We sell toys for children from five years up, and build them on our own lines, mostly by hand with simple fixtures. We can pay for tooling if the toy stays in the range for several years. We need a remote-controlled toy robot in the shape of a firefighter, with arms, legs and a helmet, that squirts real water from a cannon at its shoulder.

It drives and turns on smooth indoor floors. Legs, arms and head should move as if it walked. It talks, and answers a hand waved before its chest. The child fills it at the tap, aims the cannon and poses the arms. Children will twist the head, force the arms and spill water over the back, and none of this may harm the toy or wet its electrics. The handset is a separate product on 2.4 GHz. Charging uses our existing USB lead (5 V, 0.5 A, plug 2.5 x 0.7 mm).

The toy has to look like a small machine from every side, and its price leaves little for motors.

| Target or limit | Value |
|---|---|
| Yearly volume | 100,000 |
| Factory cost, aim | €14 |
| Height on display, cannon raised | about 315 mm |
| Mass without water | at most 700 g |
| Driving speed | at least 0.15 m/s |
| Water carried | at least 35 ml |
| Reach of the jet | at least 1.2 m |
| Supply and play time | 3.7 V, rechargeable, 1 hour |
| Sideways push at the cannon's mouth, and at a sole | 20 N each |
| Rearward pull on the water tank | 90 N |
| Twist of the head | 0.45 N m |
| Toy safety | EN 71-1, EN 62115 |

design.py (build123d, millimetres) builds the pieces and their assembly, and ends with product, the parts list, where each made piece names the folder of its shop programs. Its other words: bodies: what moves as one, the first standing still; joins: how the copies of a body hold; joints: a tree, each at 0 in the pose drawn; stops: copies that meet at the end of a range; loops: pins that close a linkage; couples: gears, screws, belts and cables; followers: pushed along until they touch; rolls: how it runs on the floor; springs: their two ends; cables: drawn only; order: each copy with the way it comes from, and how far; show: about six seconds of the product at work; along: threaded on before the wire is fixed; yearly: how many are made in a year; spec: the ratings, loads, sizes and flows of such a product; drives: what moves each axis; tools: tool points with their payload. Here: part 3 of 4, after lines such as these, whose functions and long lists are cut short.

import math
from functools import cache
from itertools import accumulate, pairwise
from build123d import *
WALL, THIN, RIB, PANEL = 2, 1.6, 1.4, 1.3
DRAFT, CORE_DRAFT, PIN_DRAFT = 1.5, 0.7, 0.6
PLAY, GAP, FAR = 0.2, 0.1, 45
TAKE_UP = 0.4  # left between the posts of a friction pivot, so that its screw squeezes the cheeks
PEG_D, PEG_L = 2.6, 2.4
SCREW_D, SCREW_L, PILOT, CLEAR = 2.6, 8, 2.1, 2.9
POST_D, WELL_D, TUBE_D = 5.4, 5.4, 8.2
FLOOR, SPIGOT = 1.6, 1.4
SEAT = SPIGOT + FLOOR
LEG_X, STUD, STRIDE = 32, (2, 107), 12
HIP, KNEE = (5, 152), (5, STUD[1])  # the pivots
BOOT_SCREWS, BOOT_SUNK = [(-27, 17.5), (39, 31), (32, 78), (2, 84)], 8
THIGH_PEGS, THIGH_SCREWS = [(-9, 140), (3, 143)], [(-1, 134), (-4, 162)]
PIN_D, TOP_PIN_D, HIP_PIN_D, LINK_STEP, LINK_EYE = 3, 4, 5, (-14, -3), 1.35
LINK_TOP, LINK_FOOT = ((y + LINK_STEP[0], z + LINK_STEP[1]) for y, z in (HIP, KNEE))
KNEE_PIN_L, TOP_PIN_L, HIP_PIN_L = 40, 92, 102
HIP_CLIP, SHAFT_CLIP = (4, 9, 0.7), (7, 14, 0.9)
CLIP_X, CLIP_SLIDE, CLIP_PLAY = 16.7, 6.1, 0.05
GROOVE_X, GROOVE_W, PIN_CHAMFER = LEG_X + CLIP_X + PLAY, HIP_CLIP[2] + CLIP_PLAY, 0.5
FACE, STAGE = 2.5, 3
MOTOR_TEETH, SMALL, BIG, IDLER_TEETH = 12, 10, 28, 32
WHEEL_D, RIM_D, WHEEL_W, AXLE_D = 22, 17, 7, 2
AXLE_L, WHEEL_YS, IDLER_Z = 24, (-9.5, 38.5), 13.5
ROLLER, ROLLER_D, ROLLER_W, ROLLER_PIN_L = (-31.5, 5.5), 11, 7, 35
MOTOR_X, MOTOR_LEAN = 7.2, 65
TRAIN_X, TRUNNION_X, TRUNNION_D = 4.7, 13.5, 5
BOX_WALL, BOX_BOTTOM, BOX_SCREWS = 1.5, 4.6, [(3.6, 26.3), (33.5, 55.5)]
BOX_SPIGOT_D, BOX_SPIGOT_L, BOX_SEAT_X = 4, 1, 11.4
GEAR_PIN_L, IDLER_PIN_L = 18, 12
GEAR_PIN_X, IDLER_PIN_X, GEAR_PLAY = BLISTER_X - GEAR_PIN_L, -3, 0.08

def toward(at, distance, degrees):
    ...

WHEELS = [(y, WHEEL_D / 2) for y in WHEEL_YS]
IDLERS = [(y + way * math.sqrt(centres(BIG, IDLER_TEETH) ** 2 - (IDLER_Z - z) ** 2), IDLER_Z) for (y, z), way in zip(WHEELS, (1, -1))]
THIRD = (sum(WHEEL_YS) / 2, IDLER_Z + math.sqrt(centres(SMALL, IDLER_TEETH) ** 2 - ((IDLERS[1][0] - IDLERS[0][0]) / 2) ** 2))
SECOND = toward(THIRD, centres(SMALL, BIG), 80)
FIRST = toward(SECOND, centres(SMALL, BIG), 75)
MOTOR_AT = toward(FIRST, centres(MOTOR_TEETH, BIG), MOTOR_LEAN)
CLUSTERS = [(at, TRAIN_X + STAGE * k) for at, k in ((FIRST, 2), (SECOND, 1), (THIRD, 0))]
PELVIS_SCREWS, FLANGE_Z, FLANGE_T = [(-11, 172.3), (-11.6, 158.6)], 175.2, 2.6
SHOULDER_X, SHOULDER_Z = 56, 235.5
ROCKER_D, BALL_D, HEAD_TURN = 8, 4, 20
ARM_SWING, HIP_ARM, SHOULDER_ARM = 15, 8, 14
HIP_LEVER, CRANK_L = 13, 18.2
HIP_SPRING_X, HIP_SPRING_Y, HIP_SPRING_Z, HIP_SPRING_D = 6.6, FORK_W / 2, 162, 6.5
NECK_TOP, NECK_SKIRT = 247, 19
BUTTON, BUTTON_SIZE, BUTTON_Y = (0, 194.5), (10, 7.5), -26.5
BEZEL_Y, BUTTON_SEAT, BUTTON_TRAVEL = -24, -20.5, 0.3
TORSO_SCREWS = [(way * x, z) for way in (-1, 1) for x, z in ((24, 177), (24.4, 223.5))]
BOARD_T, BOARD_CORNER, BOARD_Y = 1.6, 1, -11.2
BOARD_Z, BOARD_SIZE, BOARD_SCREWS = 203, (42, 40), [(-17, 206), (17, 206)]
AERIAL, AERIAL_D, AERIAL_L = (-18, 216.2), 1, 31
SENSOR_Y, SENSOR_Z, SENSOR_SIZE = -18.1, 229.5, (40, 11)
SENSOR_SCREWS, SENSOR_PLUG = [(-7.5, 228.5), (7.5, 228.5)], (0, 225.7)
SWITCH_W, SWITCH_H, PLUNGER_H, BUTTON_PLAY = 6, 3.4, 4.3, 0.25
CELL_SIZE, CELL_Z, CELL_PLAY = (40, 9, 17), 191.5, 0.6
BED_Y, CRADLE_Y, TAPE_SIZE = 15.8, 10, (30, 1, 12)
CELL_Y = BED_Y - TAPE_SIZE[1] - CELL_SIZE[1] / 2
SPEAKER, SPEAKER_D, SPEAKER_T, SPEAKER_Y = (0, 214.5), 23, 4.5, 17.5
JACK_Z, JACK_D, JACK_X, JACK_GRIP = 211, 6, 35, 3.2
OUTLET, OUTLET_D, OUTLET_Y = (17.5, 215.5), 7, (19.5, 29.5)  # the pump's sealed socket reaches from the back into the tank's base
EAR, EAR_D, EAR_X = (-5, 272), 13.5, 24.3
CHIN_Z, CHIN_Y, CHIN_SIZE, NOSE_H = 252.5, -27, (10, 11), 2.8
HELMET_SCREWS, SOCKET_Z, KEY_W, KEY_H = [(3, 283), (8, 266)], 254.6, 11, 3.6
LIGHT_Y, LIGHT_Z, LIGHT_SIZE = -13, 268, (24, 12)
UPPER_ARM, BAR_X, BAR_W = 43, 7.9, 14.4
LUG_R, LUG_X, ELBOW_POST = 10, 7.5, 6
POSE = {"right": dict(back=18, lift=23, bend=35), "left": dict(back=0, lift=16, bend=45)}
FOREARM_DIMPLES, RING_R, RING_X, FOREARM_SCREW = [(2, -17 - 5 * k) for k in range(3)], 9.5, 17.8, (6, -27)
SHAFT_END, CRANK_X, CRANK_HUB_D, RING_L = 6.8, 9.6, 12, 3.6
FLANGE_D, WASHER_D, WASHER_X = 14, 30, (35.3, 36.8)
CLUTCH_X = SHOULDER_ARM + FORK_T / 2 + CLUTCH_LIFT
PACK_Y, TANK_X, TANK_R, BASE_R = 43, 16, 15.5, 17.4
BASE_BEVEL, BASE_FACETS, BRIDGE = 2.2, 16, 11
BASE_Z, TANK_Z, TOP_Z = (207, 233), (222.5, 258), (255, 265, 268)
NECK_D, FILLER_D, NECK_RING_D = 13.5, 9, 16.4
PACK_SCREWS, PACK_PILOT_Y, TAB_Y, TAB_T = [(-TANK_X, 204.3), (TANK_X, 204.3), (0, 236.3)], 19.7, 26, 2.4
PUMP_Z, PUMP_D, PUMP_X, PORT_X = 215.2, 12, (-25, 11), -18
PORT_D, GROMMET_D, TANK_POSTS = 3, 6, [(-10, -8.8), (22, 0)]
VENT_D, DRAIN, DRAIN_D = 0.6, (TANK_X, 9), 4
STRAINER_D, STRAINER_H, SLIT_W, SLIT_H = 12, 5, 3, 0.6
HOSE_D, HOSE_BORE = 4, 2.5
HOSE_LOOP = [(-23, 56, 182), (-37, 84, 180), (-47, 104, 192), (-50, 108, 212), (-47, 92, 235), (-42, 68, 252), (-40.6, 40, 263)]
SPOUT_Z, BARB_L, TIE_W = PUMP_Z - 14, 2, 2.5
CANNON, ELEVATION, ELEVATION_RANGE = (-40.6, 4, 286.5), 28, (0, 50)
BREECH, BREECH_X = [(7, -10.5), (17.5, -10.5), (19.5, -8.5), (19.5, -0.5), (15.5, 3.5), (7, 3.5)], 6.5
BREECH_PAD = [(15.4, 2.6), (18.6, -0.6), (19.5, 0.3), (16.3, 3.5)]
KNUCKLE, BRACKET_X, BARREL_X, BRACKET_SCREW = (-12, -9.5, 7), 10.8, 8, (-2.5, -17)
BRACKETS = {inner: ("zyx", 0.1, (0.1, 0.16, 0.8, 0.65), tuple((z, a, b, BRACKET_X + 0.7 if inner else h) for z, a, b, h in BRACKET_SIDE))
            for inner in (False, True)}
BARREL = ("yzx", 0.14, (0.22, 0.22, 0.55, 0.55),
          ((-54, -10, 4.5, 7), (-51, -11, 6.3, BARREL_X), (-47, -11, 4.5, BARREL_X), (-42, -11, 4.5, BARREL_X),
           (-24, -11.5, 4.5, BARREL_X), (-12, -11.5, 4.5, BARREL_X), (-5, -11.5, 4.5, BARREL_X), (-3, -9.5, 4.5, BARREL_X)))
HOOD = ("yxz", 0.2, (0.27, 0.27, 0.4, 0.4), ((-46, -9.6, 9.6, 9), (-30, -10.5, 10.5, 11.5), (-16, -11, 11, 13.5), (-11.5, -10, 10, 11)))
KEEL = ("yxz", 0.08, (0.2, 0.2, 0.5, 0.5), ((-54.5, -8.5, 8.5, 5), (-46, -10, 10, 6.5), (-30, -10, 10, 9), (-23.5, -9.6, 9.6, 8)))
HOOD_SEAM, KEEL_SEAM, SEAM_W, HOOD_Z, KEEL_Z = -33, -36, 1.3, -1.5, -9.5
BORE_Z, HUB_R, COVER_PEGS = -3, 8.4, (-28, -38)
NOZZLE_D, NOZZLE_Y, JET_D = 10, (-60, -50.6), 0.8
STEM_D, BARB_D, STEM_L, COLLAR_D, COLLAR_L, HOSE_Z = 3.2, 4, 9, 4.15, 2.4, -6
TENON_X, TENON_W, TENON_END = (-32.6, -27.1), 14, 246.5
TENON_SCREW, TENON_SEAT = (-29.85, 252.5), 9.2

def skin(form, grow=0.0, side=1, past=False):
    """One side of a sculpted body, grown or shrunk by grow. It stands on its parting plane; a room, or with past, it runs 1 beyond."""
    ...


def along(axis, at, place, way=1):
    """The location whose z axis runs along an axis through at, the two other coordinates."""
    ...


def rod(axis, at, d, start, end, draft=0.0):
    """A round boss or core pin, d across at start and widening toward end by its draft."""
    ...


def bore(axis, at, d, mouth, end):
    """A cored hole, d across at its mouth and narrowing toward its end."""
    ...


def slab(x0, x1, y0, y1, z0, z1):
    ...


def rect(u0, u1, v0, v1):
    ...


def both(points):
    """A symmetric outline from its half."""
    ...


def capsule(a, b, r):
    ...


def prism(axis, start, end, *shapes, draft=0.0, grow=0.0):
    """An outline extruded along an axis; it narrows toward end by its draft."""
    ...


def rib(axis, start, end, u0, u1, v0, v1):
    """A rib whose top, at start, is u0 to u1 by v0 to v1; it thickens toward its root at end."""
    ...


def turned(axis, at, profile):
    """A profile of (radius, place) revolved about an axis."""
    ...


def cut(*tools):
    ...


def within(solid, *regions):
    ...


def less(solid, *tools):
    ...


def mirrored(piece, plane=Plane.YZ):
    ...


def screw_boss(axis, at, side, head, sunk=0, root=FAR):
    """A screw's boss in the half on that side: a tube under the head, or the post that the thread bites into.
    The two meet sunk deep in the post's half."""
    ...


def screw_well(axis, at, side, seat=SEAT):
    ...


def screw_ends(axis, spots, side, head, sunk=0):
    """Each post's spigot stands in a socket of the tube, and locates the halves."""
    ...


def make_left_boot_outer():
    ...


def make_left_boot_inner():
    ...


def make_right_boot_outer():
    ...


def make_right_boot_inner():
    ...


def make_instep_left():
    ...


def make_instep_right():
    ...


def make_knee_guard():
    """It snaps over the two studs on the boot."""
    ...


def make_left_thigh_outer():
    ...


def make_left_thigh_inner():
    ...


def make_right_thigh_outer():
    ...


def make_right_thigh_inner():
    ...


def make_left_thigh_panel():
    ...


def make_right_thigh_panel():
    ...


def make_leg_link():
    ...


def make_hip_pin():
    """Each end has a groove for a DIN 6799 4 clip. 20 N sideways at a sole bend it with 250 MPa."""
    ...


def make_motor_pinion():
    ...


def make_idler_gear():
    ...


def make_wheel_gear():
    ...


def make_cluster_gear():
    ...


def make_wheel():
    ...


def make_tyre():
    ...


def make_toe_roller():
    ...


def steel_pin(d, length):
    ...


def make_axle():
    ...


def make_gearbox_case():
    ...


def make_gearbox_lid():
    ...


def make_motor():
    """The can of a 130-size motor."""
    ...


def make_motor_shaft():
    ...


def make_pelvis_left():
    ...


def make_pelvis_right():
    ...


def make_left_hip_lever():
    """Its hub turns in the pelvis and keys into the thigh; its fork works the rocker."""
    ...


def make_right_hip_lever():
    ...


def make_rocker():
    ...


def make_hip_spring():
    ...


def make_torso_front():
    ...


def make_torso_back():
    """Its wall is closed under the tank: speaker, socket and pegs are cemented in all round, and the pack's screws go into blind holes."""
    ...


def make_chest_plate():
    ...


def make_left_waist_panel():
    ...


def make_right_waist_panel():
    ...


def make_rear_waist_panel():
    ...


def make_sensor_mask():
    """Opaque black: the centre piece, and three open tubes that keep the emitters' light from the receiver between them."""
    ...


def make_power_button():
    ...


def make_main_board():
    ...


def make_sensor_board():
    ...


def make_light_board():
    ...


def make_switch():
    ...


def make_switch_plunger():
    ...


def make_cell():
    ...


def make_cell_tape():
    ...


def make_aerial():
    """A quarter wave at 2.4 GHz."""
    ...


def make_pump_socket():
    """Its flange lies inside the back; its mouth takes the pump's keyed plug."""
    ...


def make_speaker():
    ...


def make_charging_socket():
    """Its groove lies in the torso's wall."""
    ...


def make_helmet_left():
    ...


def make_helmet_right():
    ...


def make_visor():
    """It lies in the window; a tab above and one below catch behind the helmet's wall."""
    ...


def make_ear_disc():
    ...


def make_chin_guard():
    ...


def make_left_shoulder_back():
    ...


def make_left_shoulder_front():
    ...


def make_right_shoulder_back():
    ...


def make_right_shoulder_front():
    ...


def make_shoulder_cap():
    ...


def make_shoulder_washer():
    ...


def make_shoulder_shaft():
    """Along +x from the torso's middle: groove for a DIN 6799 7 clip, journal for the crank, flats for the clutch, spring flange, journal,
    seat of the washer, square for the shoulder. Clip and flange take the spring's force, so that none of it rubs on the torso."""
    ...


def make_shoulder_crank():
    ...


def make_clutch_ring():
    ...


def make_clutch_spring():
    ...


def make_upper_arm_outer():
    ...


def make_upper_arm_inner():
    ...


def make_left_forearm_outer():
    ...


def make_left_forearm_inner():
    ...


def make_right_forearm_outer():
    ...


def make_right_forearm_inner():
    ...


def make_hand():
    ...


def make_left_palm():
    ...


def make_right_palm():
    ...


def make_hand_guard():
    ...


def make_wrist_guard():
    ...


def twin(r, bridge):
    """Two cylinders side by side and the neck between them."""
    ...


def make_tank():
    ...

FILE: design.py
def top_body(grow=0.0):
    """The lid's two domes; with grow, the room under them."""
    low, dome, high = TOP_Z
    r, neck, rim = TANK_R + THIN + GAP + grow, NECK_D / 2 + grow, TANK_Z[1]
    with BuildPart() as body:
        if grow:
            add(prism("z", low - 1, rim, twin(r, BRIDGE + 2 * (r - TANK_R))))
            profile = [(0, rim - 1), (r - 1.8, rim - 1), (r - 1.9, rim + 2), (r - 4.5, dome - 1 + grow),
                       (neck + 0.1, dome + grow), (neck, high + grow), (0, high + grow)]
        else:
            add(prism("z", low, rim + WALL, twin(r, BRIDGE + 2 * (r - TANK_R)), draft=1))
            profile = [(0, rim), (r - 0.5, rim), (r - 0.8, rim + 3), (r - 4.5, dome - 1), (neck + 0.1, dome), (neck, high), (0, high)]
        add([turned("z", (way * TANK_X, 0), profile) for way in (-1, 1)])
    return body.part


def make_tank_top():
    """The right dome is the filler neck. Welded by ultrasound; it is drawn standing on the tank's bead, before the weld sinks it by 0.4"""
    low, dome, high = TOP_Z
    with BuildPart() as top:
        add(top_body())
        for way in (-1, 1):
            add([rod("z", (way * TANK_X + x, 0), 3.6, dome + 0.4, dome - 2, 5) for x in (-10.5, 10.5)])
            add(rod("z", (way * TANK_X, 0), NECK_RING_D, dome + 0.8, dome - 1, 5))
            add(prism("z", low, low + 3.5, rect(way * (TANK_X + TANK_R + 1), way * (TANK_X + TANK_R + 3.4), -3, 3), draft=DRAFT))
        add(rod("z", (-TANK_X, 0), NECK_D - 1, dome - 2, high - 0.5))
        cut(less(top_body(-THIN), rod("z", (-TANK_X, 0), NECK_D - 1, dome - 2, FAR + high, CORE_DRAFT)))
        cut(turned("z", (-TANK_X, 0), [(0, TANK_Z[1]), (FILLER_D / 2, TANK_Z[1]), (FILLER_D / 2, high - 0.5),
                                       (FILLER_D / 2 + 0.6, high + GAP), (0, high + GAP)]))
    return top.part


def make_filler_cap():
    """A push fit by its O-ring of 7 x 1.2, with a thumb tab. The pinhole lets air in as the pump draws"""
    r, stem, groove = NECK_D / 2 + 0.3, FILLER_D / 2 - 0.15, 3.52
    with BuildPart() as cap:
        with BuildSketch(Plane.XZ):
            Polygon((VENT_D / 2, 1.8), (r - 0.8, 1.65), (r, 1), (r, 0.05), (stem, 0), (stem, -0.9),
                    (groove, -0.9), (groove, -2.5), (stem, -2.5), (stem, -3.3), (stem - 0.5, -3.8),
                    (2.3, -3.85), (2.2, 0.2), (VENT_D / 2, 0.2), align=None)
        revolve(axis=Axis.Z)
        add([prism("y", 0, way * 2.5, rect(-r - 2.5, -r + 2, 0.15, 1.6), draft=DRAFT) for way in (-1, 1)])
    return cap.part


def make_cap_seal():
    with BuildPart() as ring:
        Torus(4.1, 0.6)
    return ring.part


def base_pins():
    """Holes in the base's front: for its three screws and the pump's socket."""
    return [*(rod("y", at, CLEAR, -FAR, TAB_Y - PACK_Y + TAB_T + GAP) for at in PACK_SCREWS), rod("y", OUTLET, OUTLET_D + 0.6, -FAR, -12)]


def make_tank_base():
    low, high = BASE_Z
    tab = TAB_Y - PACK_Y
    with BuildPart() as base:
        for x in (-TANK_X, TANK_X):
            with BuildSketch(Plane((x, 0, high))):
                RegularPolygon(BASE_R, BASE_FACETS, major_radius=False, rotation=180 / BASE_FACETS)
            wall = extrude(amount=low + BASE_BEVEL - high, taper=CORE_DRAFT)
            extrude(wall.faces().sort_by(Axis.Z)[0], BASE_BEVEL, taper=45)
        add(prism("z", high, low, rect(-TANK_X, TANK_X, -BRIDGE / 2 - 4, BRIDGE / 2 + 4), draft=CORE_DRAFT))
        # Two tabs hang from the floor; the third stands on a shelf between the cylinders
        faces = tab + 0.04, tab + TAB_T - 0.04
        for x, z in PACK_SCREWS[:2]:
            add([rib("z", z - 3, low + 3, x - 3.3, x + 3.3, *faces), rib("z", low + 0.2, low + 3, x - 3, x + 3, tab + 1, tab + 4)])
        add([prism("z", high, high - TAB_T, rect(-10, 10, tab + 0.1, -BRIDGE / 2 - 3), draft=CORE_DRAFT),
             rib("z", PACK_SCREWS[2][1] + 3.2, high - 1, -7, 7, *faces)])
        cut(*(rod("z", (x, 0), 2 * TANK_R - 0.8, low + WALL, high + 1, CORE_DRAFT) for x in (-TANK_X, TANK_X)))
        cut(rib("z", low + WALL, high + 1, -8, 8, -BRIDGE / 2 - 1.7, BRIDGE / 2 + 1.7))
        add([less(prism("z", low + 1, PUMP_Z - 2, rect(x - 0.7, x + 0.7, -6.8, 6.8), draft=1),
                  rod("x", (0, PUMP_Z), PUMP_D + GAP, -FAR, FAR)) for x in (-22, 6)])
        cut(*base_pins(), rod("z", (PORT_X, 0), HOSE_D + 1, 0, low + 3), *(rod("z", at, CLEAR, 0, low + 3) for at in TANK_POSTS))
        cut(rod("z", DRAIN, DRAIN_D, 0, low + 3))
    return base.part


def make_strainer():
    """A closed bell with slits at its foot, finer than the jet, so that the pump draws the tank down to its floor.
    Two screws free the tank from the pump; it is then rinsed backward through its outlet."""
    r = STRAINER_D / 2
    with BuildPart() as strainer:
        with BuildSketch(Plane.XZ):
            Polygon((0, STRAINER_H - 1), (r - 1.3, STRAINER_H - 1), (r - 1.2, 0), (r, 0), (r - 0.1, STRAINER_H), (0, STRAINER_H), align=None)
        revolve(axis=Axis.Z)
        with BuildSketch():
            with PolarLocations(r, 6):
                Rectangle(r, SLIT_W)
        extrude(amount=SLIT_H, mode=Mode.SUBTRACT)
    return strainer.part


def make_grommet():
    r, bore = GROMMET_D / 2, PORT_D / 2 - 0.15
    with BuildPart() as grommet:
        add(turned("z", (0, 0), [(bore, -1), (r + 1, -1), (r + 1, 0), (r + 0.1, 0), (r + 0.1, THIN),
                                 (r + 0.8, THIN), (r, THIN + 1), (bore, THIN + 1)]))
    return grommet.part


def make_pump():
    """Head and motor on one axis; the inlet points up, the barbed outlet down."""
    with BuildPart() as pump:
        add(rod("x", (0, 0), PUMP_D, *PUMP_X))
        tip = SPOUT_Z - PUMP_Z
        add([rod("z", (PORT_X, 0), PORT_D, tip, 11), rod("z", (PORT_X, 0), PORT_D, tip, tip + BARB_L, 8)])
        cut(rod("z", (PORT_X, 0), 1.8, -FAR, FAR), rod("x", (0, 0), 1.1, PUMP_X[1] - 16, FAR))
    return pump.part


def make_pump_shaft():
    with BuildPart() as shaft:
        add(rod("x", (0, 0), 1, PUMP_X[1] - 15.9, PUMP_X[1] + 0.5))
    return shaft.part


def make_hose():
    """From the pump's spout, over which it is stretched, round the loop and into the cannon's bracket."""
    inlet, top, r = (PORT_X, PACK_Y), SPOUT_Z + BARB_L + TIE_W + 0.8, PORT_D / 2
    mouth, end = (Vector(spot(GUN, 0, y, HOSE_Z)) for y in (20, 9))
    with BuildPart() as hose:
        with BuildLine():
            Spline((*inlet, SPOUT_Z - 1), *HOSE_LOOP, mouth, tangents=[(0, 0, -1), end - mouth], tangent_scalars=(1, 1))
            Line(mouth, end)
        with BuildSketch(Plane((*inlet, SPOUT_Z - 1))):
            Circle(HOSE_D / 2)
            Circle(HOSE_BORE / 2, mode=Mode.SUBTRACT)
        sweep()
        inside = [(HOSE_BORE / 2, SPOUT_Z - 1), (r - 0.02, SPOUT_Z), (r + 0.26, SPOUT_Z + BARB_L), (r - 0.02, SPOUT_Z + BARB_L + 0.3), (r - 0.02, top)]
        outside = [(HOSE_D / 2, SPOUT_Z - 1), *((u + 0.65, z) for u, z in inside[1:])]
        add(turned("z", inlet, [*inside, *reversed(outside)]))
    return hose.part


def make_hose_tie():
    """Drawn tight behind the pump's barb; its head points to the robot's front."""
    r = PORT_D / 2 + 0.5
    with BuildPart() as tie:
        with BuildSketch():
            Circle(r + 1)
            with Locations((0, -r - 1.8)):
                Rectangle(4, 3.4)
            Circle(r, mode=Mode.SUBTRACT)
        extrude(amount=TIE_W)
    return tie.part


# ================================================================ cannon
def aimed(shape, elevation):
    return shape.rotate(Axis.X, -elevation)


def bracket_openings(inner):
    """The barrel's mouth, whose edges stop it, and the hole for the hose."""
    high = ELEVATION_RANGE[1]
    top = toward((0, 0), 4.55, 90 - high)
    mouth = [(0, -11.5), (-30, -11.5), (-30, 30), toward(top, 30, 180 - high), top]
    return [prism("x", -2, BARREL_X + (0.3 if inner else 0.9), mouth, draft=CORE_DRAFT, grow=0.05),
            aimed(rod("y", (0, HOSE_Z), HOSE_D + 1, 5, 30), ELEVATION)]


def tenon():
    """It runs on up the bracket's cheek as a buttress."""
    (near, far), w = (x - CANNON[0] for x in TENON_X), TENON_W / 2
    y, end = -CANNON[1], TENON_END - CANNON[2]
    side = [(near, end), (far, end), (far, -26), (BRACKET_X, -16), (near, -16)]
    block = prism("x", near, FAR, [(y - w, end), (y + w, end), (y + w, -14), (y - w + 5, -14), (y - w, -23)], draft=CORE_DRAFT)
    return within(block, prism("y", -FAR, FAR, side))


def tenon_pilot():
    return bore("y", (TENON_SCREW[0] - CANNON[0], TENON_SCREW[1] - CANNON[2]), PILOT, TENON_W / 2 - CANNON[1] + GAP, -CANNON[1] - 0.5)


def bracket_body(inner, grow=0.0):
    with BuildPart() as body:
        add([skin(BRACKETS[inner], grow), prism("x", -1 if grow else 0, BREECH_X + grow, BREECH, grow=grow, draft=DRAFT)])
    return body.part


def bracket_half(inner):
    """The half on +x. The pivot's screw draws both cheeks onto the barrel."""
    r, x = KNUCKLE[2], BRACKET_X
    with BuildPart() as shell:
        add([bracket_body(inner), prism("x", 0, 4, BREECH_PAD, draft=DRAFT)])
        if inner:
            add(tenon())
        else:
            add(turned("x", KNUCKLE[:2], [(0, BARREL_X - 0.4), (r, BARREL_X - 0.4), (r - 0.2, x + 0.15),
                                          (r - 1.6, x + 0.6), (r - 4, x + 0.9), (0, x + 1)]))
            add(turned("x", (0, 0), [(0, x - 1), (7.5, x - 1), (7, x + 0.9), (5.8, x + 0.9), (5.2, x + 1.9),
                                     (4, x + 1.9), (3.6, x + 1.4), (0, x + 1.4)]))
        cheek = slab(BARREL_X + 0.3, FAR, -FAR, FAR, -FAR, FAR)  # thick, for a push at the nozzle
        cut(less(bracket_body(inner, -THIN), cheek, screw_boss("x", BRACKET_SCREW, 1, inner)))
        cut(*bracket_openings(inner))
        add(rod("x", (0, 0), 10, BARREL_X, x - 1, DRAFT))
        if inner:
            cut(tenon_pilot(), *screw_well("x", (0, 0), 1, BARREL_X + FLOOR))
        else:
            add(rod("x", (0, 0), POST_D - 0.4, TAKE_UP - BARREL_X, x - 1, 0.6))
            cut(bore("x", (0, 0), PILOT + 0.05, -BARREL_X, x - 1))
        screw_ends("x", [BRACKET_SCREW], 1, inner)
    return shell.part


def make_bracket_inner():
    return bracket_half(True)


def make_bracket_outer():
    return mirrored(bracket_half(False))


def barrel_body(grow=0.0):
    with BuildPart() as body:
        add([skin(BARREL, grow), rod("x", (0, 0), 2 * (HUB_R + grow) - 0.4, BARREL_X + 0.02 + grow, -1 if grow < 0 else 0, DRAFT)])
    return body.part


def barrel_openings():
    nozzle = rod("y", (0, BORE_Z), NOZZLE_D + GAP, -70, NOZZLE_Y[1])
    hose = prism("x", -2, HOSE_D / 2 + 1, [(-6, -3.5), (12, 0), (12, -14), (-6, -14)])
    return [nozzle, hose, *(rod("z", (0, y), PEG_D + GAP, -FAR, FAR) for y in COVER_PEGS)]


def barrel_half(pin):
    flange = NOZZLE_Y[1]
    with BuildPart() as shell:
        add(barrel_body())
        pads = prism("x", 3, FAR, capsule((-14, -5.5), (-27, -5.5), 2.6), capsule((-33, -5.5), (-42, -5), 2))
        add(within(skin(BARREL, 0.7), less(pads, prism("x", 0, FAR, capsule((-18, -5.5), (-25, -5.5), 0.7)))))
        wall = less(rib("x", 0, 12, flange + 1.5, flange + 1.5 + COLLAR_L, -FAR, FAR), rod("y", (0, BORE_Z), COLLAR_D, -70, 0))
        cheek = prism("x", FAR, BARREL_X - 3, rect(-11, 12, -14, 10))
        cut(less(barrel_body(-THIN), wall, cheek, rod("x", (0, 0), POST_D + 2.6, 3.5, FAR, CORE_DRAFT),
                 rod("x", (-20, 1), 4.2, 0, FAR, CORE_DRAFT)))
        cut(*barrel_openings(), rod("x", (0, 0), POST_D + GAP, -1, FAR))
        if pin:
            add(rod("x", (-20, 1), 2, 1, -3))
        else:
            cut(rod("x", (-20, 1), 2 + GAP, -1, 5.5))
    return shell.part


def make_barrel_left():
    return barrel_half(True)


def make_barrel_right():
    return mirrored(barrel_half(False))


def barrel_cover(form, side, z, seam):
    """A shell over the barrel's top or underside, on two pegs, with a panel line along it and one across."""
    lines = prism("z", side * 20, -side, rect(-FAR, FAR, seam - SEAM_W / 2, seam + SEAM_W / 2),
                  rect(-SEAM_W / 2 - GAP, SEAM_W / 2 + GAP, -70, 0), draft=CORE_DRAFT)
    with BuildPart() as cover:
        add(skin(form, 0.0, side))
        cut(skin(form, -RIB, side))
        add(within(skin(form, -0.7, side), *(rod("z", (0, y), PEG_D, (2 if side > 0 else -9.7) - z, side * FAR) for y in COVER_PEGS)))
        cut(cover_notch(side, z))
        cut(less(lines, skin(form, -0.4, side)))
    return cover.part


def cover_notch(side, z):
    x = BARREL_X + GAP
    top = [(0, -20), (x, -20), (x, 1.3), (4.6, 4.9), (0, 4.9)] if side > 0 else [(0, 20), (x, 20), (x, -8.2), (4.6, -11.7), (0, -11.7)]
    return less(prism("y", -70, 0, [(u, v - z) for u, v in both(top)]), *(rod("z", (0, y), PEG_D + 2, -FAR, FAR) for y in COVER_PEGS))


def make_barrel_hood():
    return barrel_cover(HOOD, 1, HOOD_Z, HOOD_SEAM)


def make_barrel_keel():
    return barrel_cover(KEEL, -1, KEEL_Z, KEEL_SEAM)


def make_nozzle():
    """Along +z from its flange; the barb takes a hose of 2.5 mm bore."""
    r, length, stem, barb = NOZZLE_D / 2, NOZZLE_Y[1] - NOZZLE_Y[0], STEM_D / 2, -1.9 - COLLAR_L
    with BuildPart() as nozzle:
        with BuildSketch(Plane.XZ):
            Polygon((0.65, -STEM_L), (stem - 0.05, -STEM_L), (BARB_D / 2, barb - 0.3), (BARB_D / 2, barb), (stem, barb + GAP), (stem, -1.4),
                    (r + 0.9, -1.3), (r + 0.9, 1.4), (r, 1.4), (r - 0.4, length), (r - 1.6, length), (r - 1.7, 1),
                    (1.9, 1), (1.6, 5), (JET_D / 2, 5), (JET_D / 2, 4), (0.6, 3), align=None)
        revolve(axis=Axis.Z)
    return nozzle.part


# ================================================================ standard parts
def tapping_screw(length):
    with BuildPart() as screw:
        with BuildSketch(Plane.XZ):
            Polygon((0, -length), (0.25, -length), (SCREW_D / 2, 2.08 - length), (SCREW_D / 2, 0),
                    (2.45, 0), (2.45, 1.25), (1.65, 2.16), (0, 2.16), align=None)
        revolve(axis=Axis.Z)
        with BuildSketch(Plane.XY.offset(1)):
            Rectangle(2.6, 0.6)
            Rectangle(0.6, 2.6)
        extrude(amount=2, mode=Mode.SUBTRACT)
    return screw.part


def make_screw():
    return tapping_screw(SCREW_L)

def e_clip(groove, outside, thickness):
    with BuildPart() as clip:
        with BuildSketch():
            Circle(outside / 2)
            Circle(groove / 2, mode=Mode.SUBTRACT)
            Rectangle(outside, 0.84 * groove, align=(Align.MIN, Align.CENTER), mode=Mode.SUBTRACT)
        extrude(amount=thickness)
    return clip.part


def make_clip():
    return e_clip(*HIP_CLIP)


def make_shaft_clip():
    return e_clip(*SHAFT_CLIP)


# ================================================================ where the links stand
SIDES = {"right": -1, "left": 1}
LEGS = [Pos(way * LEG_X, 0, 0) for way in SIDES.values()]
SHOULDERS = [Pos(way * SHOULDER_X, 0, SHOULDER_Z) * Rot(POSE[name]["back"], 0, 0) for name, way in SIDES.items()]
UPPERS = [place * Rot(0, -way * POSE[name]["lift"], 0) for place, (name, way) in zip(SHOULDERS, SIDES.items())]
ELBOWS = [place * Pos(0, 0, -UPPER_ARM) * Rot(-POSE[name]["bend"], 0, 0) for place, name in zip(UPPERS, SIDES)]
OUTWARD = [Rot(0, 0, 180), Rot(0, 0, 0)]
CRANKS = [Pos(0, 0, SHOULDER_Z) * out for out in OUTWARD]
SHAFTS = [Pos(0, 0, SHOULDER_Z) * Rot(POSE[name]["back"], 0, 0) * out for name, out in zip(SIDES, OUTWARD)]
PACK, MOUNT = Pos(0, PACK_Y, 0), Pos(*CANNON)
GUN = MOUNT * Rot(-ELEVATION, 0, 0)


def spot(frame, *at):
    return [round(v, 3) for v in (frame * Pos(*at)).position]


def heading(frame, *way):
    return [round(v, 5) for v in (frame * Pos(*way)).position - frame.position]


def meshed(driver, turn, count, follower, follower_count):
    """The angle at which a gear stands in mesh with its driver."""
    line = math.degrees(math.atan2(follower[1] - driver[1], follower[0] - driver[0]))
    return line + 180 - count / follower_count * (turn - line) + 180 / follower_count


CLUSTER_TURNS = [meshed(MOTOR_AT, 0, MOTOR_TEETH, FIRST, BIG)]
CLUSTER_TURNS += [meshed(FIRST, CLUSTER_TURNS[0], SMALL, SECOND, BIG)]
CLUSTER_TURNS += [meshed(SECOND, CLUSTER_TURNS[1], SMALL, THIRD, BIG)]
IDLER_TURNS = [meshed(THIRD, CLUSTER_TURNS[2], SMALL, at, IDLER_TEETH) for at in IDLERS]
WHEEL_TURNS = [meshed(idler, turn, IDLER_TEETH, at, BIG) for idler, turn, at in zip(IDLERS, IDLER_TURNS, WHEELS)]


def in_legs(spots, x, turns=None):
    """Places along +x in both legs, the right one first."""
    return [leg * along("x", at, x) * Rot(0, 0, turn) for leg in LEGS for at, turn in zip(spots, turns or [0] * len(spots))]


def copies(piece, places):
    return [place * piece for place in places]


def screws(axis, spots, seat, way, frame=Pos()):
    return [frame * along(axis, at, seat, way) for at in spots]


SCREWS = {
    "gearbox": [p for leg in LEGS for p in screws("x", BOX_SCREWS, BOX_SEAT_X, 1, leg)],
    "boot": [p for leg, way in zip(LEGS, SIDES.values()) for p in screws("x", BOOT_SCREWS, -way * (SEAT - BOOT_SUNK), -way, leg)],
    "thigh": [p for leg, way in zip(LEGS, SIDES.values()) for p in screws("x", THIGH_SCREWS, way * SEAT, way, leg)],
    "pelvis": screws("x", PELVIS_SCREWS, SEAT, 1),
    "torso": screws("y", TORSO_SCREWS, SEAT, 1),
    "board": screws("y", BOARD_SCREWS, BOARD_Y, 1),
    "sensor": screws("y", SENSOR_SCREWS, SENSOR_Y, 1),
    "tenon": screws("y", [TENON_SCREW], TENON_SEAT, 1),
    "pack": screws("y", PACK_SCREWS, TAB_Y + TAB_T, 1),
    "tank": screws("z", TANK_POSTS, BASE_Z[0], -1, PACK),
    "helmet": screws("x", HELMET_SCREWS, SEAT, 1),
    "shoulder": [place * along("y", (0, 0), FLOOR + TAKE_UP / 2) for place in SHOULDERS],
    "forearm": [place * along("x", at, -way * seat, -way)
                for place, way in zip(ELBOWS, SIDES.values()) for at, seat in (((0, 0), LUG_X + FLOOR), (FOREARM_SCREW, SEAT))],
    "bracket": [MOUNT * along("x", at, seat) for at, seat in (((0, 0), BARREL_X + FLOOR), (BRACKET_SCREW, SEAT))],
}

if __name__ == "__main__":
    assembly = Compound(children=[
        make_torso_front(),  # Torso front-1
        make_torso_back(),  # Torso back-1
        make_chest_plate(),  # Chest plate-1
        make_right_waist_panel(),  # Right waist panel-1
        make_left_waist_panel(),  # Left waist panel-1
        make_rear_waist_panel(),  # Rear waist panel-1
        make_sensor_mask(),  # Sensor mask-1
        make_power_button(),  # Power button-1
        along("y", (0, BOARD_Z), BOARD_Y, -1) * make_main_board(),  # Main board-1
        along("y", (0, SENSOR_Z), SENSOR_Y, -1) * make_sensor_board(),  # Sensor board-1
        along("y", BUTTON, BOARD_Y - BOARD_T, -1) * make_switch(),  # Switch-1
        along("y", BUTTON, BOARD_Y - BOARD_T, -1) * make_switch_plunger(),  # Switch plunger-1
        along("y", AERIAL, BOARD_Y) * make_aerial(),  # Aerial-1
        Pos(0, CELL_Y, CELL_Z) * make_cell(),  # Cell-1
        Pos(0, BED_Y - TAPE_SIZE[1] / 2, CELL_Z) * make_cell_tape(),  # Cell tape-1
        along("y", OUTLET, OUTLET_Y[0]) * make_pump_socket(),  # Pump socket-1
        along("y", SPEAKER, SPEAKER_Y) * make_speaker(),  # Speaker-1
        along("x", (0, JACK_Z), JACK_X) * make_charging_socket(),  # Charging socket-1
        make_pelvis_right(),  # Pelvis right-1
        make_pelvis_left(),  # Pelvis left-1
        make_rocker(),  # Rocker-1
        Pos(0, *HIP) * make_right_hip_lever(),  # Right hip lever-1
        Pos(0, *HIP) * make_left_hip_lever(),  # Left hip lever-1
        *copies(make_hip_spring(), [along("y", (way * HIP_SPRING_X, HIP_SPRING_Z), HIP_SPRING_Y) for way in SIDES.values()]),  # Hip spring
        along("x", HIP, 0) * make_hip_pin(),  # Hip pin-1
        along("x", LINK_TOP, -TOP_PIN_L / 2) * steel_pin(TOP_PIN_D, TOP_PIN_L),  # Link pin-1
        *copies(make_clip(), [along("x", HIP, way * (GROOVE_X + CLIP_PLAY / 2), way) for way in SIDES.values()]),  # Clip
        LEGS[0] * make_right_thigh_outer(),  # Right thigh outer-1
        LEGS[0] * make_right_thigh_inner(),  # Right thigh inner-1
        LEGS[0] * make_right_thigh_panel(),  # Right thigh panel-1
        LEGS[1] * make_left_thigh_outer(),  # Left thigh outer-1
        LEGS[1] * make_left_thigh_inner(),  # Left thigh inner-1
        LEGS[1] * make_left_thigh_panel(),  # Left thigh panel-1
        *copies(make_leg_link(), [leg * Pos(0, *LINK_FOOT) for leg in LEGS]),  # Leg link
        *copies(steel_pin(PIN_D, KNEE_PIN_L), in_legs([KNEE, LINK_FOOT], -KNEE_PIN_L / 2)),  # Knee pin
        *copies(make_knee_guard(), LEGS),  # Knee guard
        LEGS[0] * make_right_boot_outer(),  # Right boot outer-1
        LEGS[0] * make_right_boot_inner(),  # Right boot inner-1
        LEGS[1] * make_left_boot_outer(),  # Left boot outer-1
        LEGS[1] * make_left_boot_inner(),  # Left boot inner-1
        *copies(make_instep_right(), LEGS),  # Instep right
        *copies(make_instep_left(), LEGS),  # Instep left
        *copies(make_gearbox_case(), LEGS),  # Gearbox case
        *copies(make_gearbox_lid(), LEGS),  # Gearbox lid
        *copies(make_motor(), in_legs([MOTOR_AT], MOTOR_X, [MOTOR_LEAN - 90])),  # Motor
        *copies(make_motor_shaft(), in_legs([MOTOR_AT], MOTOR_X)),  # Motor shaft
        *copies(make_motor_pinion(), in_legs([MOTOR_AT], TRAIN_X + 3 * STAGE - 1)),  # Motor pinion
        *copies(make_cluster_gear(), [leg * along("x", at, x) * Rot(0, 0, turn) for leg in LEGS for (at, x), turn in zip(CLUSTERS, CLUSTER_TURNS)]),  # Cluster gear
        *copies(make_idler_gear(), in_legs(IDLERS, TRAIN_X, IDLER_TURNS)),  # Idler gear
        *copies(make_wheel_gear(), in_legs(WHEELS, TRAIN_X, WHEEL_TURNS)),  # Wheel gear
        *copies(make_wheel(), in_legs(WHEELS, 0)),  # Wheel
        *copies(make_tyre(), in_legs(WHEELS, 0)),  # Tyre
        *copies(make_axle(), in_legs(WHEELS, -AXLE_L / 2)),  # Axle
        *copies(steel_pin(AXLE_D, GEAR_PIN_L), in_legs([FIRST, SECOND, THIRD], GEAR_PIN_X)),  # Gear pin
        *copies(steel_pin(AXLE_D, IDLER_PIN_L), in_legs(IDLERS, IDLER_PIN_X)),  # Idler pin
        *copies(make_toe_roller(), in_legs([ROLLER], 0)),  # Toe roller
        *copies(steel_pin(AXLE_D, ROLLER_PIN_L), in_legs([ROLLER], -ROLLER_PIN_L / 2)),  # Roller pin
        make_helmet_right(),  # Helmet right-1
        make_helmet_left(),  # Helmet left-1
        make_visor(),  # Visor-1
        *copies(make_ear_disc(), [along("x", EAR, way * EAR_X, way) for way in SIDES.values()]),  # Ear disc
        along("y", (0, CHIN_Z), CHIN_Y, -1) * make_chin_guard(),  # Chin guard-1
        along("y", (0, LIGHT_Z), LIGHT_Y, -1) * make_light_board(),  # Light board-1
        *copies(make_shoulder_crank(), CRANKS),  # Shoulder crank
        *copies(make_clutch_ring(), SHAFTS),  # Clutch ring
        *copies(make_clutch_spring(), [place * along("x", (0, 0), CLUTCH_X + RING_L) for place in SHAFTS]),  # Clutch spring
        *copies(make_shoulder_shaft(), SHAFTS),  # Shoulder shaft
        *copies(make_shaft_clip(), [place * along("x", (0, 0), CRANK_X, -1) for place in SHAFTS]),  # Shaft clip
        *copies(make_shoulder_washer(), [place * along("x", (0, 0), WASHER_X[0]) for place in SHAFTS]),  # Shoulder washer
        SHOULDERS[0] * make_right_shoulder_front(),  # Right shoulder front-1
        SHOULDERS[0] * make_right_shoulder_back(),  # Right shoulder back-1
        SHOULDERS[1] * make_left_shoulder_front(),  # Left shoulder front-1
        SHOULDERS[1] * make_left_shoulder_back(),  # Left shoulder back-1
        *copies(make_shoulder_cap(), [place * out for place, out in zip(SHOULDERS, OUTWARD)]),  # Shoulder cap
        *copies(make_upper_arm_outer(), [place * out for place, out in zip(UPPERS, OUTWARD)]),  # Upper arm outer
        *copies(make_upper_arm_inner(), [place * out for place, out in zip(UPPERS, OUTWARD)]),  # Upper arm inner
        ELBOWS[0] * make_right_forearm_outer(),  # Right forearm outer-1
        ELBOWS[0] * make_right_forearm_inner(),  # Right forearm inner-1
        ELBOWS[0] * make_right_palm(),  # Right palm-1
        ELBOWS[1] * make_left_forearm_outer(),  # Left forearm outer-1
        ELBOWS[1] * make_left_forearm_inner(),  # Left forearm inner-1
        ELBOWS[1] * make_left_palm(),  # Left palm-1
        *copies(make_hand(), [place * out for place, out in zip(ELBOWS, OUTWARD)]),  # Hand
        *copies(make_hand_guard(), [place * out for place, out in zip(ELBOWS, OUTWARD)]),  # Hand guard
        *copies(make_wrist_guard(), [place * out for place, out in zip(ELBOWS, reversed(OUTWARD))]),  # Wrist guard
        PACK * make_tank_base(),  # Tank base-1
        PACK * make_tank(),  # Tank-1
        PACK * make_tank_top(),  # Tank top-1
        PACK * Pos(-TANK_X, 0, TOP_Z[2]) * make_filler_cap(),  # Filler cap-1
        PACK * Pos(-TANK_X, 0, TOP_Z[2] - 1.7) * make_cap_seal(),  # Cap seal-1
        PACK * Pos(PORT_X, 0, TANK_Z[0] + THIN) * make_strainer(),  # Strainer-1
        PACK * Pos(PORT_X, 0, TANK_Z[0]) * make_grommet(),  # Grommet-1
        PACK * Pos(0, 0, PUMP_Z) * make_pump(),  # Pump-1
        PACK * Pos(0, 0, PUMP_Z) * make_pump_shaft(),  # Pump shaft-1
        make_hose(),  # Hose-1
        PACK * Pos(PORT_X, 0, SPOUT_Z + BARB_L + 0.5) * make_hose_tie(),  # Hose tie-1
        MOUNT * make_bracket_outer(),  # Bracket outer-1
        MOUNT * make_bracket_inner(),  # Bracket inner-1
        GUN * make_barrel_right(),  # Barrel right-1
        GUN * make_barrel_left(),  # Barrel left-1
        GUN * Pos(0, 0, HOOD_Z) * make_barrel_hood(),  # Barrel hood-1
        GUN * Pos(0, 0, KEEL_Z) * make_barrel_keel(),  # Barrel keel-1
        GUN * along("y", (0, BORE_Z), NOZZLE_Y[1], -1) * make_nozzle(),  # Nozzle-1
        *copies(make_screw(), [place for places in SCREWS.values() for place in places]),  # Screw
    ])

# ================================================================ the product
WHITE, RED, SILVER = "white plastic", "#b5121f plastic", "silver paint"
GREY, DARK, NATURAL, HOSE_BLUE = "#85888f plastic", "#3a3b42 plastic", "#f1ecdc plastic", "#8cc8ea plastic"
MOTOR = "brushed DC motor 130 size 3.7 V 1 W with knurled shaft and suppression capacitor"
PUMP = "micro diaphragm water pump with DC motor 3.7 V 0.9 W, 130 ml/min"
SWITCH = "tactile switch 6 x 6 x 4.3, 12 V 50 mA"
X, Y, Z = [1, 0, 0], [0, 1, 0], [0, 0, 1]


def made(finish, material):
    return {"finish": finish, "material": material}


def bought(name, finish, material, grams):
    return {"bought": name, "finish": finish, "material": material, "grams": grams}


MADE = {
    "Left boot outer": made(WHITE, "ABS"),
    "Right boot outer": made(WHITE, "ABS"),
    "Right boot inner": made(WHITE, "ABS"),
    "Left boot inner": made(WHITE, "ABS"),
    "Instep left": made(SILVER, "ABS"),
    "Instep right": made(SILVER, "ABS"),
    "Knee guard": made(RED, "ABS"),
    "Left thigh outer": made(WHITE, "ABS"),
    "Right thigh outer": made(WHITE, "ABS"),
    "Right thigh inner": made(WHITE, "ABS"),
    "Left thigh inner": made(WHITE, "ABS"),
    "Left thigh panel": made(RED, "ABS"),
    "Right thigh panel": made(RED, "ABS"),
    "Leg link": made(NATURAL, "ABS"),
    "Gearbox case": made(NATURAL, "ABS"),
    "Gearbox lid": made(NATURAL, "ABS"),
    "Motor pinion": made(NATURAL, "PA6"),
    "Cluster gear": made(NATURAL, "acetal (POM)"),
    "Idler gear": made(NATURAL, "PA6"),
    "Wheel gear": made(NATURAL, "acetal (POM)"),
    "Wheel": made(NATURAL, "ABS"),
    "Tyre": made("black rubber", "TPE"),
    "Toe roller": made(NATURAL, "acetal (POM)"),
    "Pelvis left": made(WHITE, "ABS"),
    "Pelvis right": made(WHITE, "ABS"),
    "Left hip lever": made(NATURAL, "acetal (POM)"),
    "Right hip lever": made(NATURAL, "acetal (POM)"),
    "Rocker": made(NATURAL, "acetal (POM)"),
    "Torso front": made(WHITE, "ABS"),
    "Torso back": made(WHITE, "ABS"),
    "Chest plate": made(SILVER, "ABS"),
    "Left waist panel": made(RED, "ABS"),
    "Right waist panel": made(RED, "ABS"),
    "Rear waist panel": made(RED, "ABS"),
    "Sensor mask": made("black plastic", "ABS"),
    "Power button": made("black plastic", "ABS"),
    "Helmet left": made(WHITE, "ABS"),
    "Helmet right": made(WHITE, "ABS"),
    "Visor": made("#1c1f24 plastic", "PC"),
    "Ear disc": made(RED, "ABS"),
    "Chin guard": made(SILVER, "ABS"),
    "Left shoulder back": made(WHITE, "ABS"),
    "Right shoulder back": made(WHITE, "ABS"),
    "Left shoulder front": made(WHITE, "ABS"),
    "Right shoulder front": made(WHITE, "ABS"),
    "Shoulder cap": made(RED, "ABS"),
    "Shoulder washer": made(RED, "ABS"),
    "Shoulder shaft": made(NATURAL, "acetal (POM)"),
    "Shoulder crank": made(NATURAL, "acetal (POM)"),
    "Clutch ring": made(NATURAL, "PA6"),
    "Upper arm outer": made(GREY, "ABS"),
    "Upper arm inner": made(GREY, "ABS"),
    "Left forearm outer": made(WHITE, "ABS"),
    "Right forearm outer": made(WHITE, "ABS"),
    "Right forearm inner": made(WHITE, "ABS"),
    "Left forearm inner": made(WHITE, "ABS"),
    "Hand": made(WHITE, "ABS"),
    "Right palm": made(WHITE, "ABS"),
    "Left palm": made(WHITE, "ABS"),
    "Hand guard": made(SILVER, "ABS"),
    "Wrist guard": made(SILVER, "ABS"),
    "Tank": made("#2b2b30 plastic", "ABS"),
    "Tank top": made(RED, "ABS"),
    "Tank base": made(RED, "ABS"),
    "Filler cap": made(RED, "PP"),
    "Strainer": made(NATURAL, "ABS"),
    "Bracket inner": made(DARK, "ABS"),
    "Bracket outer": made(DARK, "ABS"),
    "Barrel left": made(DARK, "ABS"),
    "Barrel right": made(DARK, "ABS"),
    "Barrel hood": made(SILVER, "ABS"),
    "Barrel keel": made(SILVER, "ABS"),
    "Nozzle": made(DARK, "ABS"),
    "Hip pin": made("zinc steel", "free-cutting steel 11SMnPb30"),
    "Axle": made("zinc steel", "cold-heading steel C10C"),
    "Hip spring": made("steel", "stainless steel 304"),
    "Clutch spring": made("steel", "stainless steel 304"),
    "Main board": made("green", "FR4"),
    "Sensor board": made("green", "FR4"),
    "Light board": made("green", "FR4"),
}
PIECES = {name: {"folder": name.lower().replace(" ", "_"), **piece} for name, piece in MADE.items()} | {
    "Screw": {"bought": f"TAPPING {SCREW_D}x{SCREW_L}"},
    "Clip": {"bought": f"DIN6799 {HIP_CLIP[0]}"},
    "Shaft clip": {"bought": f"DIN6799 {SHAFT_CLIP[0]}"},
    "Link pin": bought(f"hardened and ground shaft {TOP_PIN_D} h6 x {TOP_PIN_L}, 60 HRC", "steel", "bearing steel 100Cr6", 9.1),
    "Knee pin": bought(f"hardened and ground shaft {PIN_D} h6 x {KNEE_PIN_L}, 60 HRC", "steel", "bearing steel 100Cr6", 2.2),
    "Gear pin": {"bought": f"ISO2338 {AXLE_D}x{GEAR_PIN_L}"},
    "Idler pin": {"bought": f"ISO2338 {AXLE_D}x{IDLER_PIN_L}"},
    "Roller pin": {"bought": f"ISO2338 {AXLE_D}x{ROLLER_PIN_L}"},
    "Cap seal": {"bought": "ORING 7x1.2", "material": "silicone"},
    "Grommet": bought("silicone grommet 3 x 6 for a 1.6 wall", "white rubber", "silicone", 0.1),
    "Motor": bought(MOTOR, "zinc steel", "steel", 16),
    "Motor shaft": bought(MOTOR, "steel", "steel", 0.8),
    "Pump": bought(PUMP, "white plastic", "plastic", 11),
    "Pump shaft": bought(PUMP, "steel", "steel", 0.1),
    "Switch": bought(SWITCH, "black plastic", "plastic", 0.2),
    "Switch plunger": bought(SWITCH, "black plastic", "plastic", 0.05),
    "Cell": bought("lithium polymer cell 901738, 3.7 V 600 mAh 5 C, with protection board and its thermistor",
                   "aluminium", "lithium polymer", 12),
    "Cell tape": bought("double-sided foam tape 30 x 12 x 1", "black foam", "foam", 0.1),
    "Aerial": bought(f"insulated solid wire 0.6 x {AERIAL_L}, as aerial", "white plastic", "copper", 0.1),
    "Speaker": bought(f"waterproof Mylar speaker {SPEAKER_D} mm, 8 ohm 0.5 W", "black plastic", "steel", 4),
    "Pump socket": bought(f"sealed 2-way panel socket {OUTLET_D} mm with lead, 1 A", "black plastic", "plastic", 0.5),
    "Hose": bought(f"silicone hose {HOSE_BORE} x {HOSE_D}", HOSE_BLUE, "silicone", 2.4) | {"tube": HOSE_D},
    "Hose tie": bought(f"cable tie {TIE_W} mm, as hose clip", "white plastic", "PA6", 0.1),
    "Charging socket": bought("DC socket 2.5 x 0.7 for the USB lead, 5 V 0.5 A", "black plastic", "plastic", 1),
}


def each(name, *numbers):
    return [f"{name}-{k}" for k in numbers]


def ones(*names):
    return [f"{name}-1" for name in names]


def share(name, count, k):
    """The copies of a piece in the right (k = 1) or the left limb (k = 2), which has count of them."""
    return each(name, *range(count * (k - 1) + 1, count * k + 1))


def screws_of(place, k=0):
    first = sum(len(SCREWS[key]) for key in list(SCREWS)[:list(SCREWS).index(place)])
    names = each("Screw", *range(first + 1, first + len(SCREWS[place]) + 1))
    return names[len(names) // 2 * (k - 1):len(names) // 2 * k] if k else names


def hinge(name, on, at, axis=X, moves=None, **more):
    return {"name": name, "type": "hinge", "on": on, "moves": moves or name, "at": list(at), "axis": axis, **more}


def couple(follows, drive, ratio, follower, driver):
    return {"follows": follows, "drive": drive, "ratio": ratio, "between": [follower, driver]}


def put(copy, way=None, travel=30):
    step = {"put": [copy] if isinstance(copy, str) else copy}
    return {**step, "from": list(way), "travel": travel} if way else step


def group(name, *steps):
    return {"group": name, "steps": list(steps)}


def minus(way):
    return [-v for v in way]


BODIES = {
    "torso": ones("Torso front", "Torso back"),
    "head": ones("Rocker", "Helmet right", "Helmet left", "Visor", "Chin guard",
                 "Light board") + each("Ear disc", 1, 2) + screws_of("helmet"),
    "cannon": ones("Barrel right", "Barrel left", "Barrel hood", "Barrel keel", "Nozzle"),
    "button": ones("Power button"),
    "plunger": ones("Switch plunger"),
    "filler cap": ones("Filler cap", "Cap seal"),
    "pump": ones("Pump shaft"),
}
JOINS = [[f"{a}-1", f"{b}-1", how] for a, b, how in (
    ("Chest plate", "Torso front", "glue"), ("Right waist panel", "Torso front", "glue"), ("Left waist panel", "Torso front", "glue"),
    ("Rear waist panel", "Torso back", "glue"), ("Pump socket", "Torso back", "glue"), ("Cell tape", "Torso back", "glue"),
    ("Cell", "Cell tape", "glue"), ("Link pin", "Pelvis right", "press"), ("Link pin", "Pelvis left", "press"),
    ("Hose", "Pump", "press"), ("Hose tie", "Hose", "clamp"), ("Aerial", "Main board", "solder"),
    ("Switch", "Main board", "solder"), ("Speaker", "Torso back", "glue"), ("Chin guard", "Helmet left", "glue"),
    ("Tank top", "Tank", "weld"), ("Strainer", "Tank", "glue"), ("Cap seal", "Filler cap", "snap"),
    ("Barrel right", "Barrel left", "glue"), ("Barrel hood", "Barrel left", "glue"), ("Barrel keel", "Barrel left", "glue"))]
JOINTS = [
    hinge("neck", "torso", (0, 0, NECK_TOP), Z, "head", range=[-HEAD_TURN, HEAD_TURN]),
    hinge("cannon", "torso", CANNON, minus(X), range=[v - ELEVATION for v in ELEVATION_RANGE],
          holds_by=ones("Bracket outer", "Barrel right")),
    hinge("pump", "torso", (0, PACK_Y, PUMP_Z)),
    {"name": "button", "type": "slide", "on": "torso", "moves": "button",
     "at": [BUTTON[0], BUTTON_Y, BUTTON[1]], "axis": Y, "range": [0, BUTTON_PLAY + BUTTON_TRAVEL]},
    {"name": "plunger", "type": "slide", "on": "torso", "moves": "plunger",
     "at": [BUTTON[0], BOARD_Y - BOARD_T, BUTTON[1]], "axis": Y, "range": [0, BUTTON_TRAVEL]},
    {"name": "filler cap", "type": "slide", "on": "torso", "moves": "filler cap",
     "at": [-TANK_X, PACK_Y, TOP_Z[2]], "axis": Z, "range": [0, 12], "loose": True},
]
STOPS = [{"joint": "cannon", "at": v - ELEVATION, "between": ones("Barrel right", "Bracket outer")} for v in ELEVATION_RANGE]
STOPS += [{"joint": "neck", "at": way * HEAD_TURN, "between": ones(f"Helmet {side}", "Torso back")} for side, way in SIDES.items()]
FOLLOWERS = [{"joint": "plunger", "between": ones("Switch plunger", "Power button"), "toward": -1}]
LOOPS, COUPLES, SPRINGS = [], [], []
LIMBS_BUILT, WHEELS_ON_FLOOR, HANDS = [], [], []
# The pump's shaft turns 6000 times a minute
DRIVES = [{"joint": "pump", "by": ones("Pump", "Pump shaft"), "rated": 0.001, "peak": 0.002, "speed": 36000}]
# Each foot's motor gives 1 mN m at 8000 rpm, and 1.7 at its bridge's limit of 0.74 A; four stages pass on 65 % of it
MOTOR_RATED, MOTOR_PEAK, MOTOR_RPM, EFFICIENCY = 0.001, 0.0017, 8000, 0.65
NECK_RATIO, CRANK_RATIO = HIP_LEVER / HIP_ARM, SHOULDER_ARM / CRANK_L
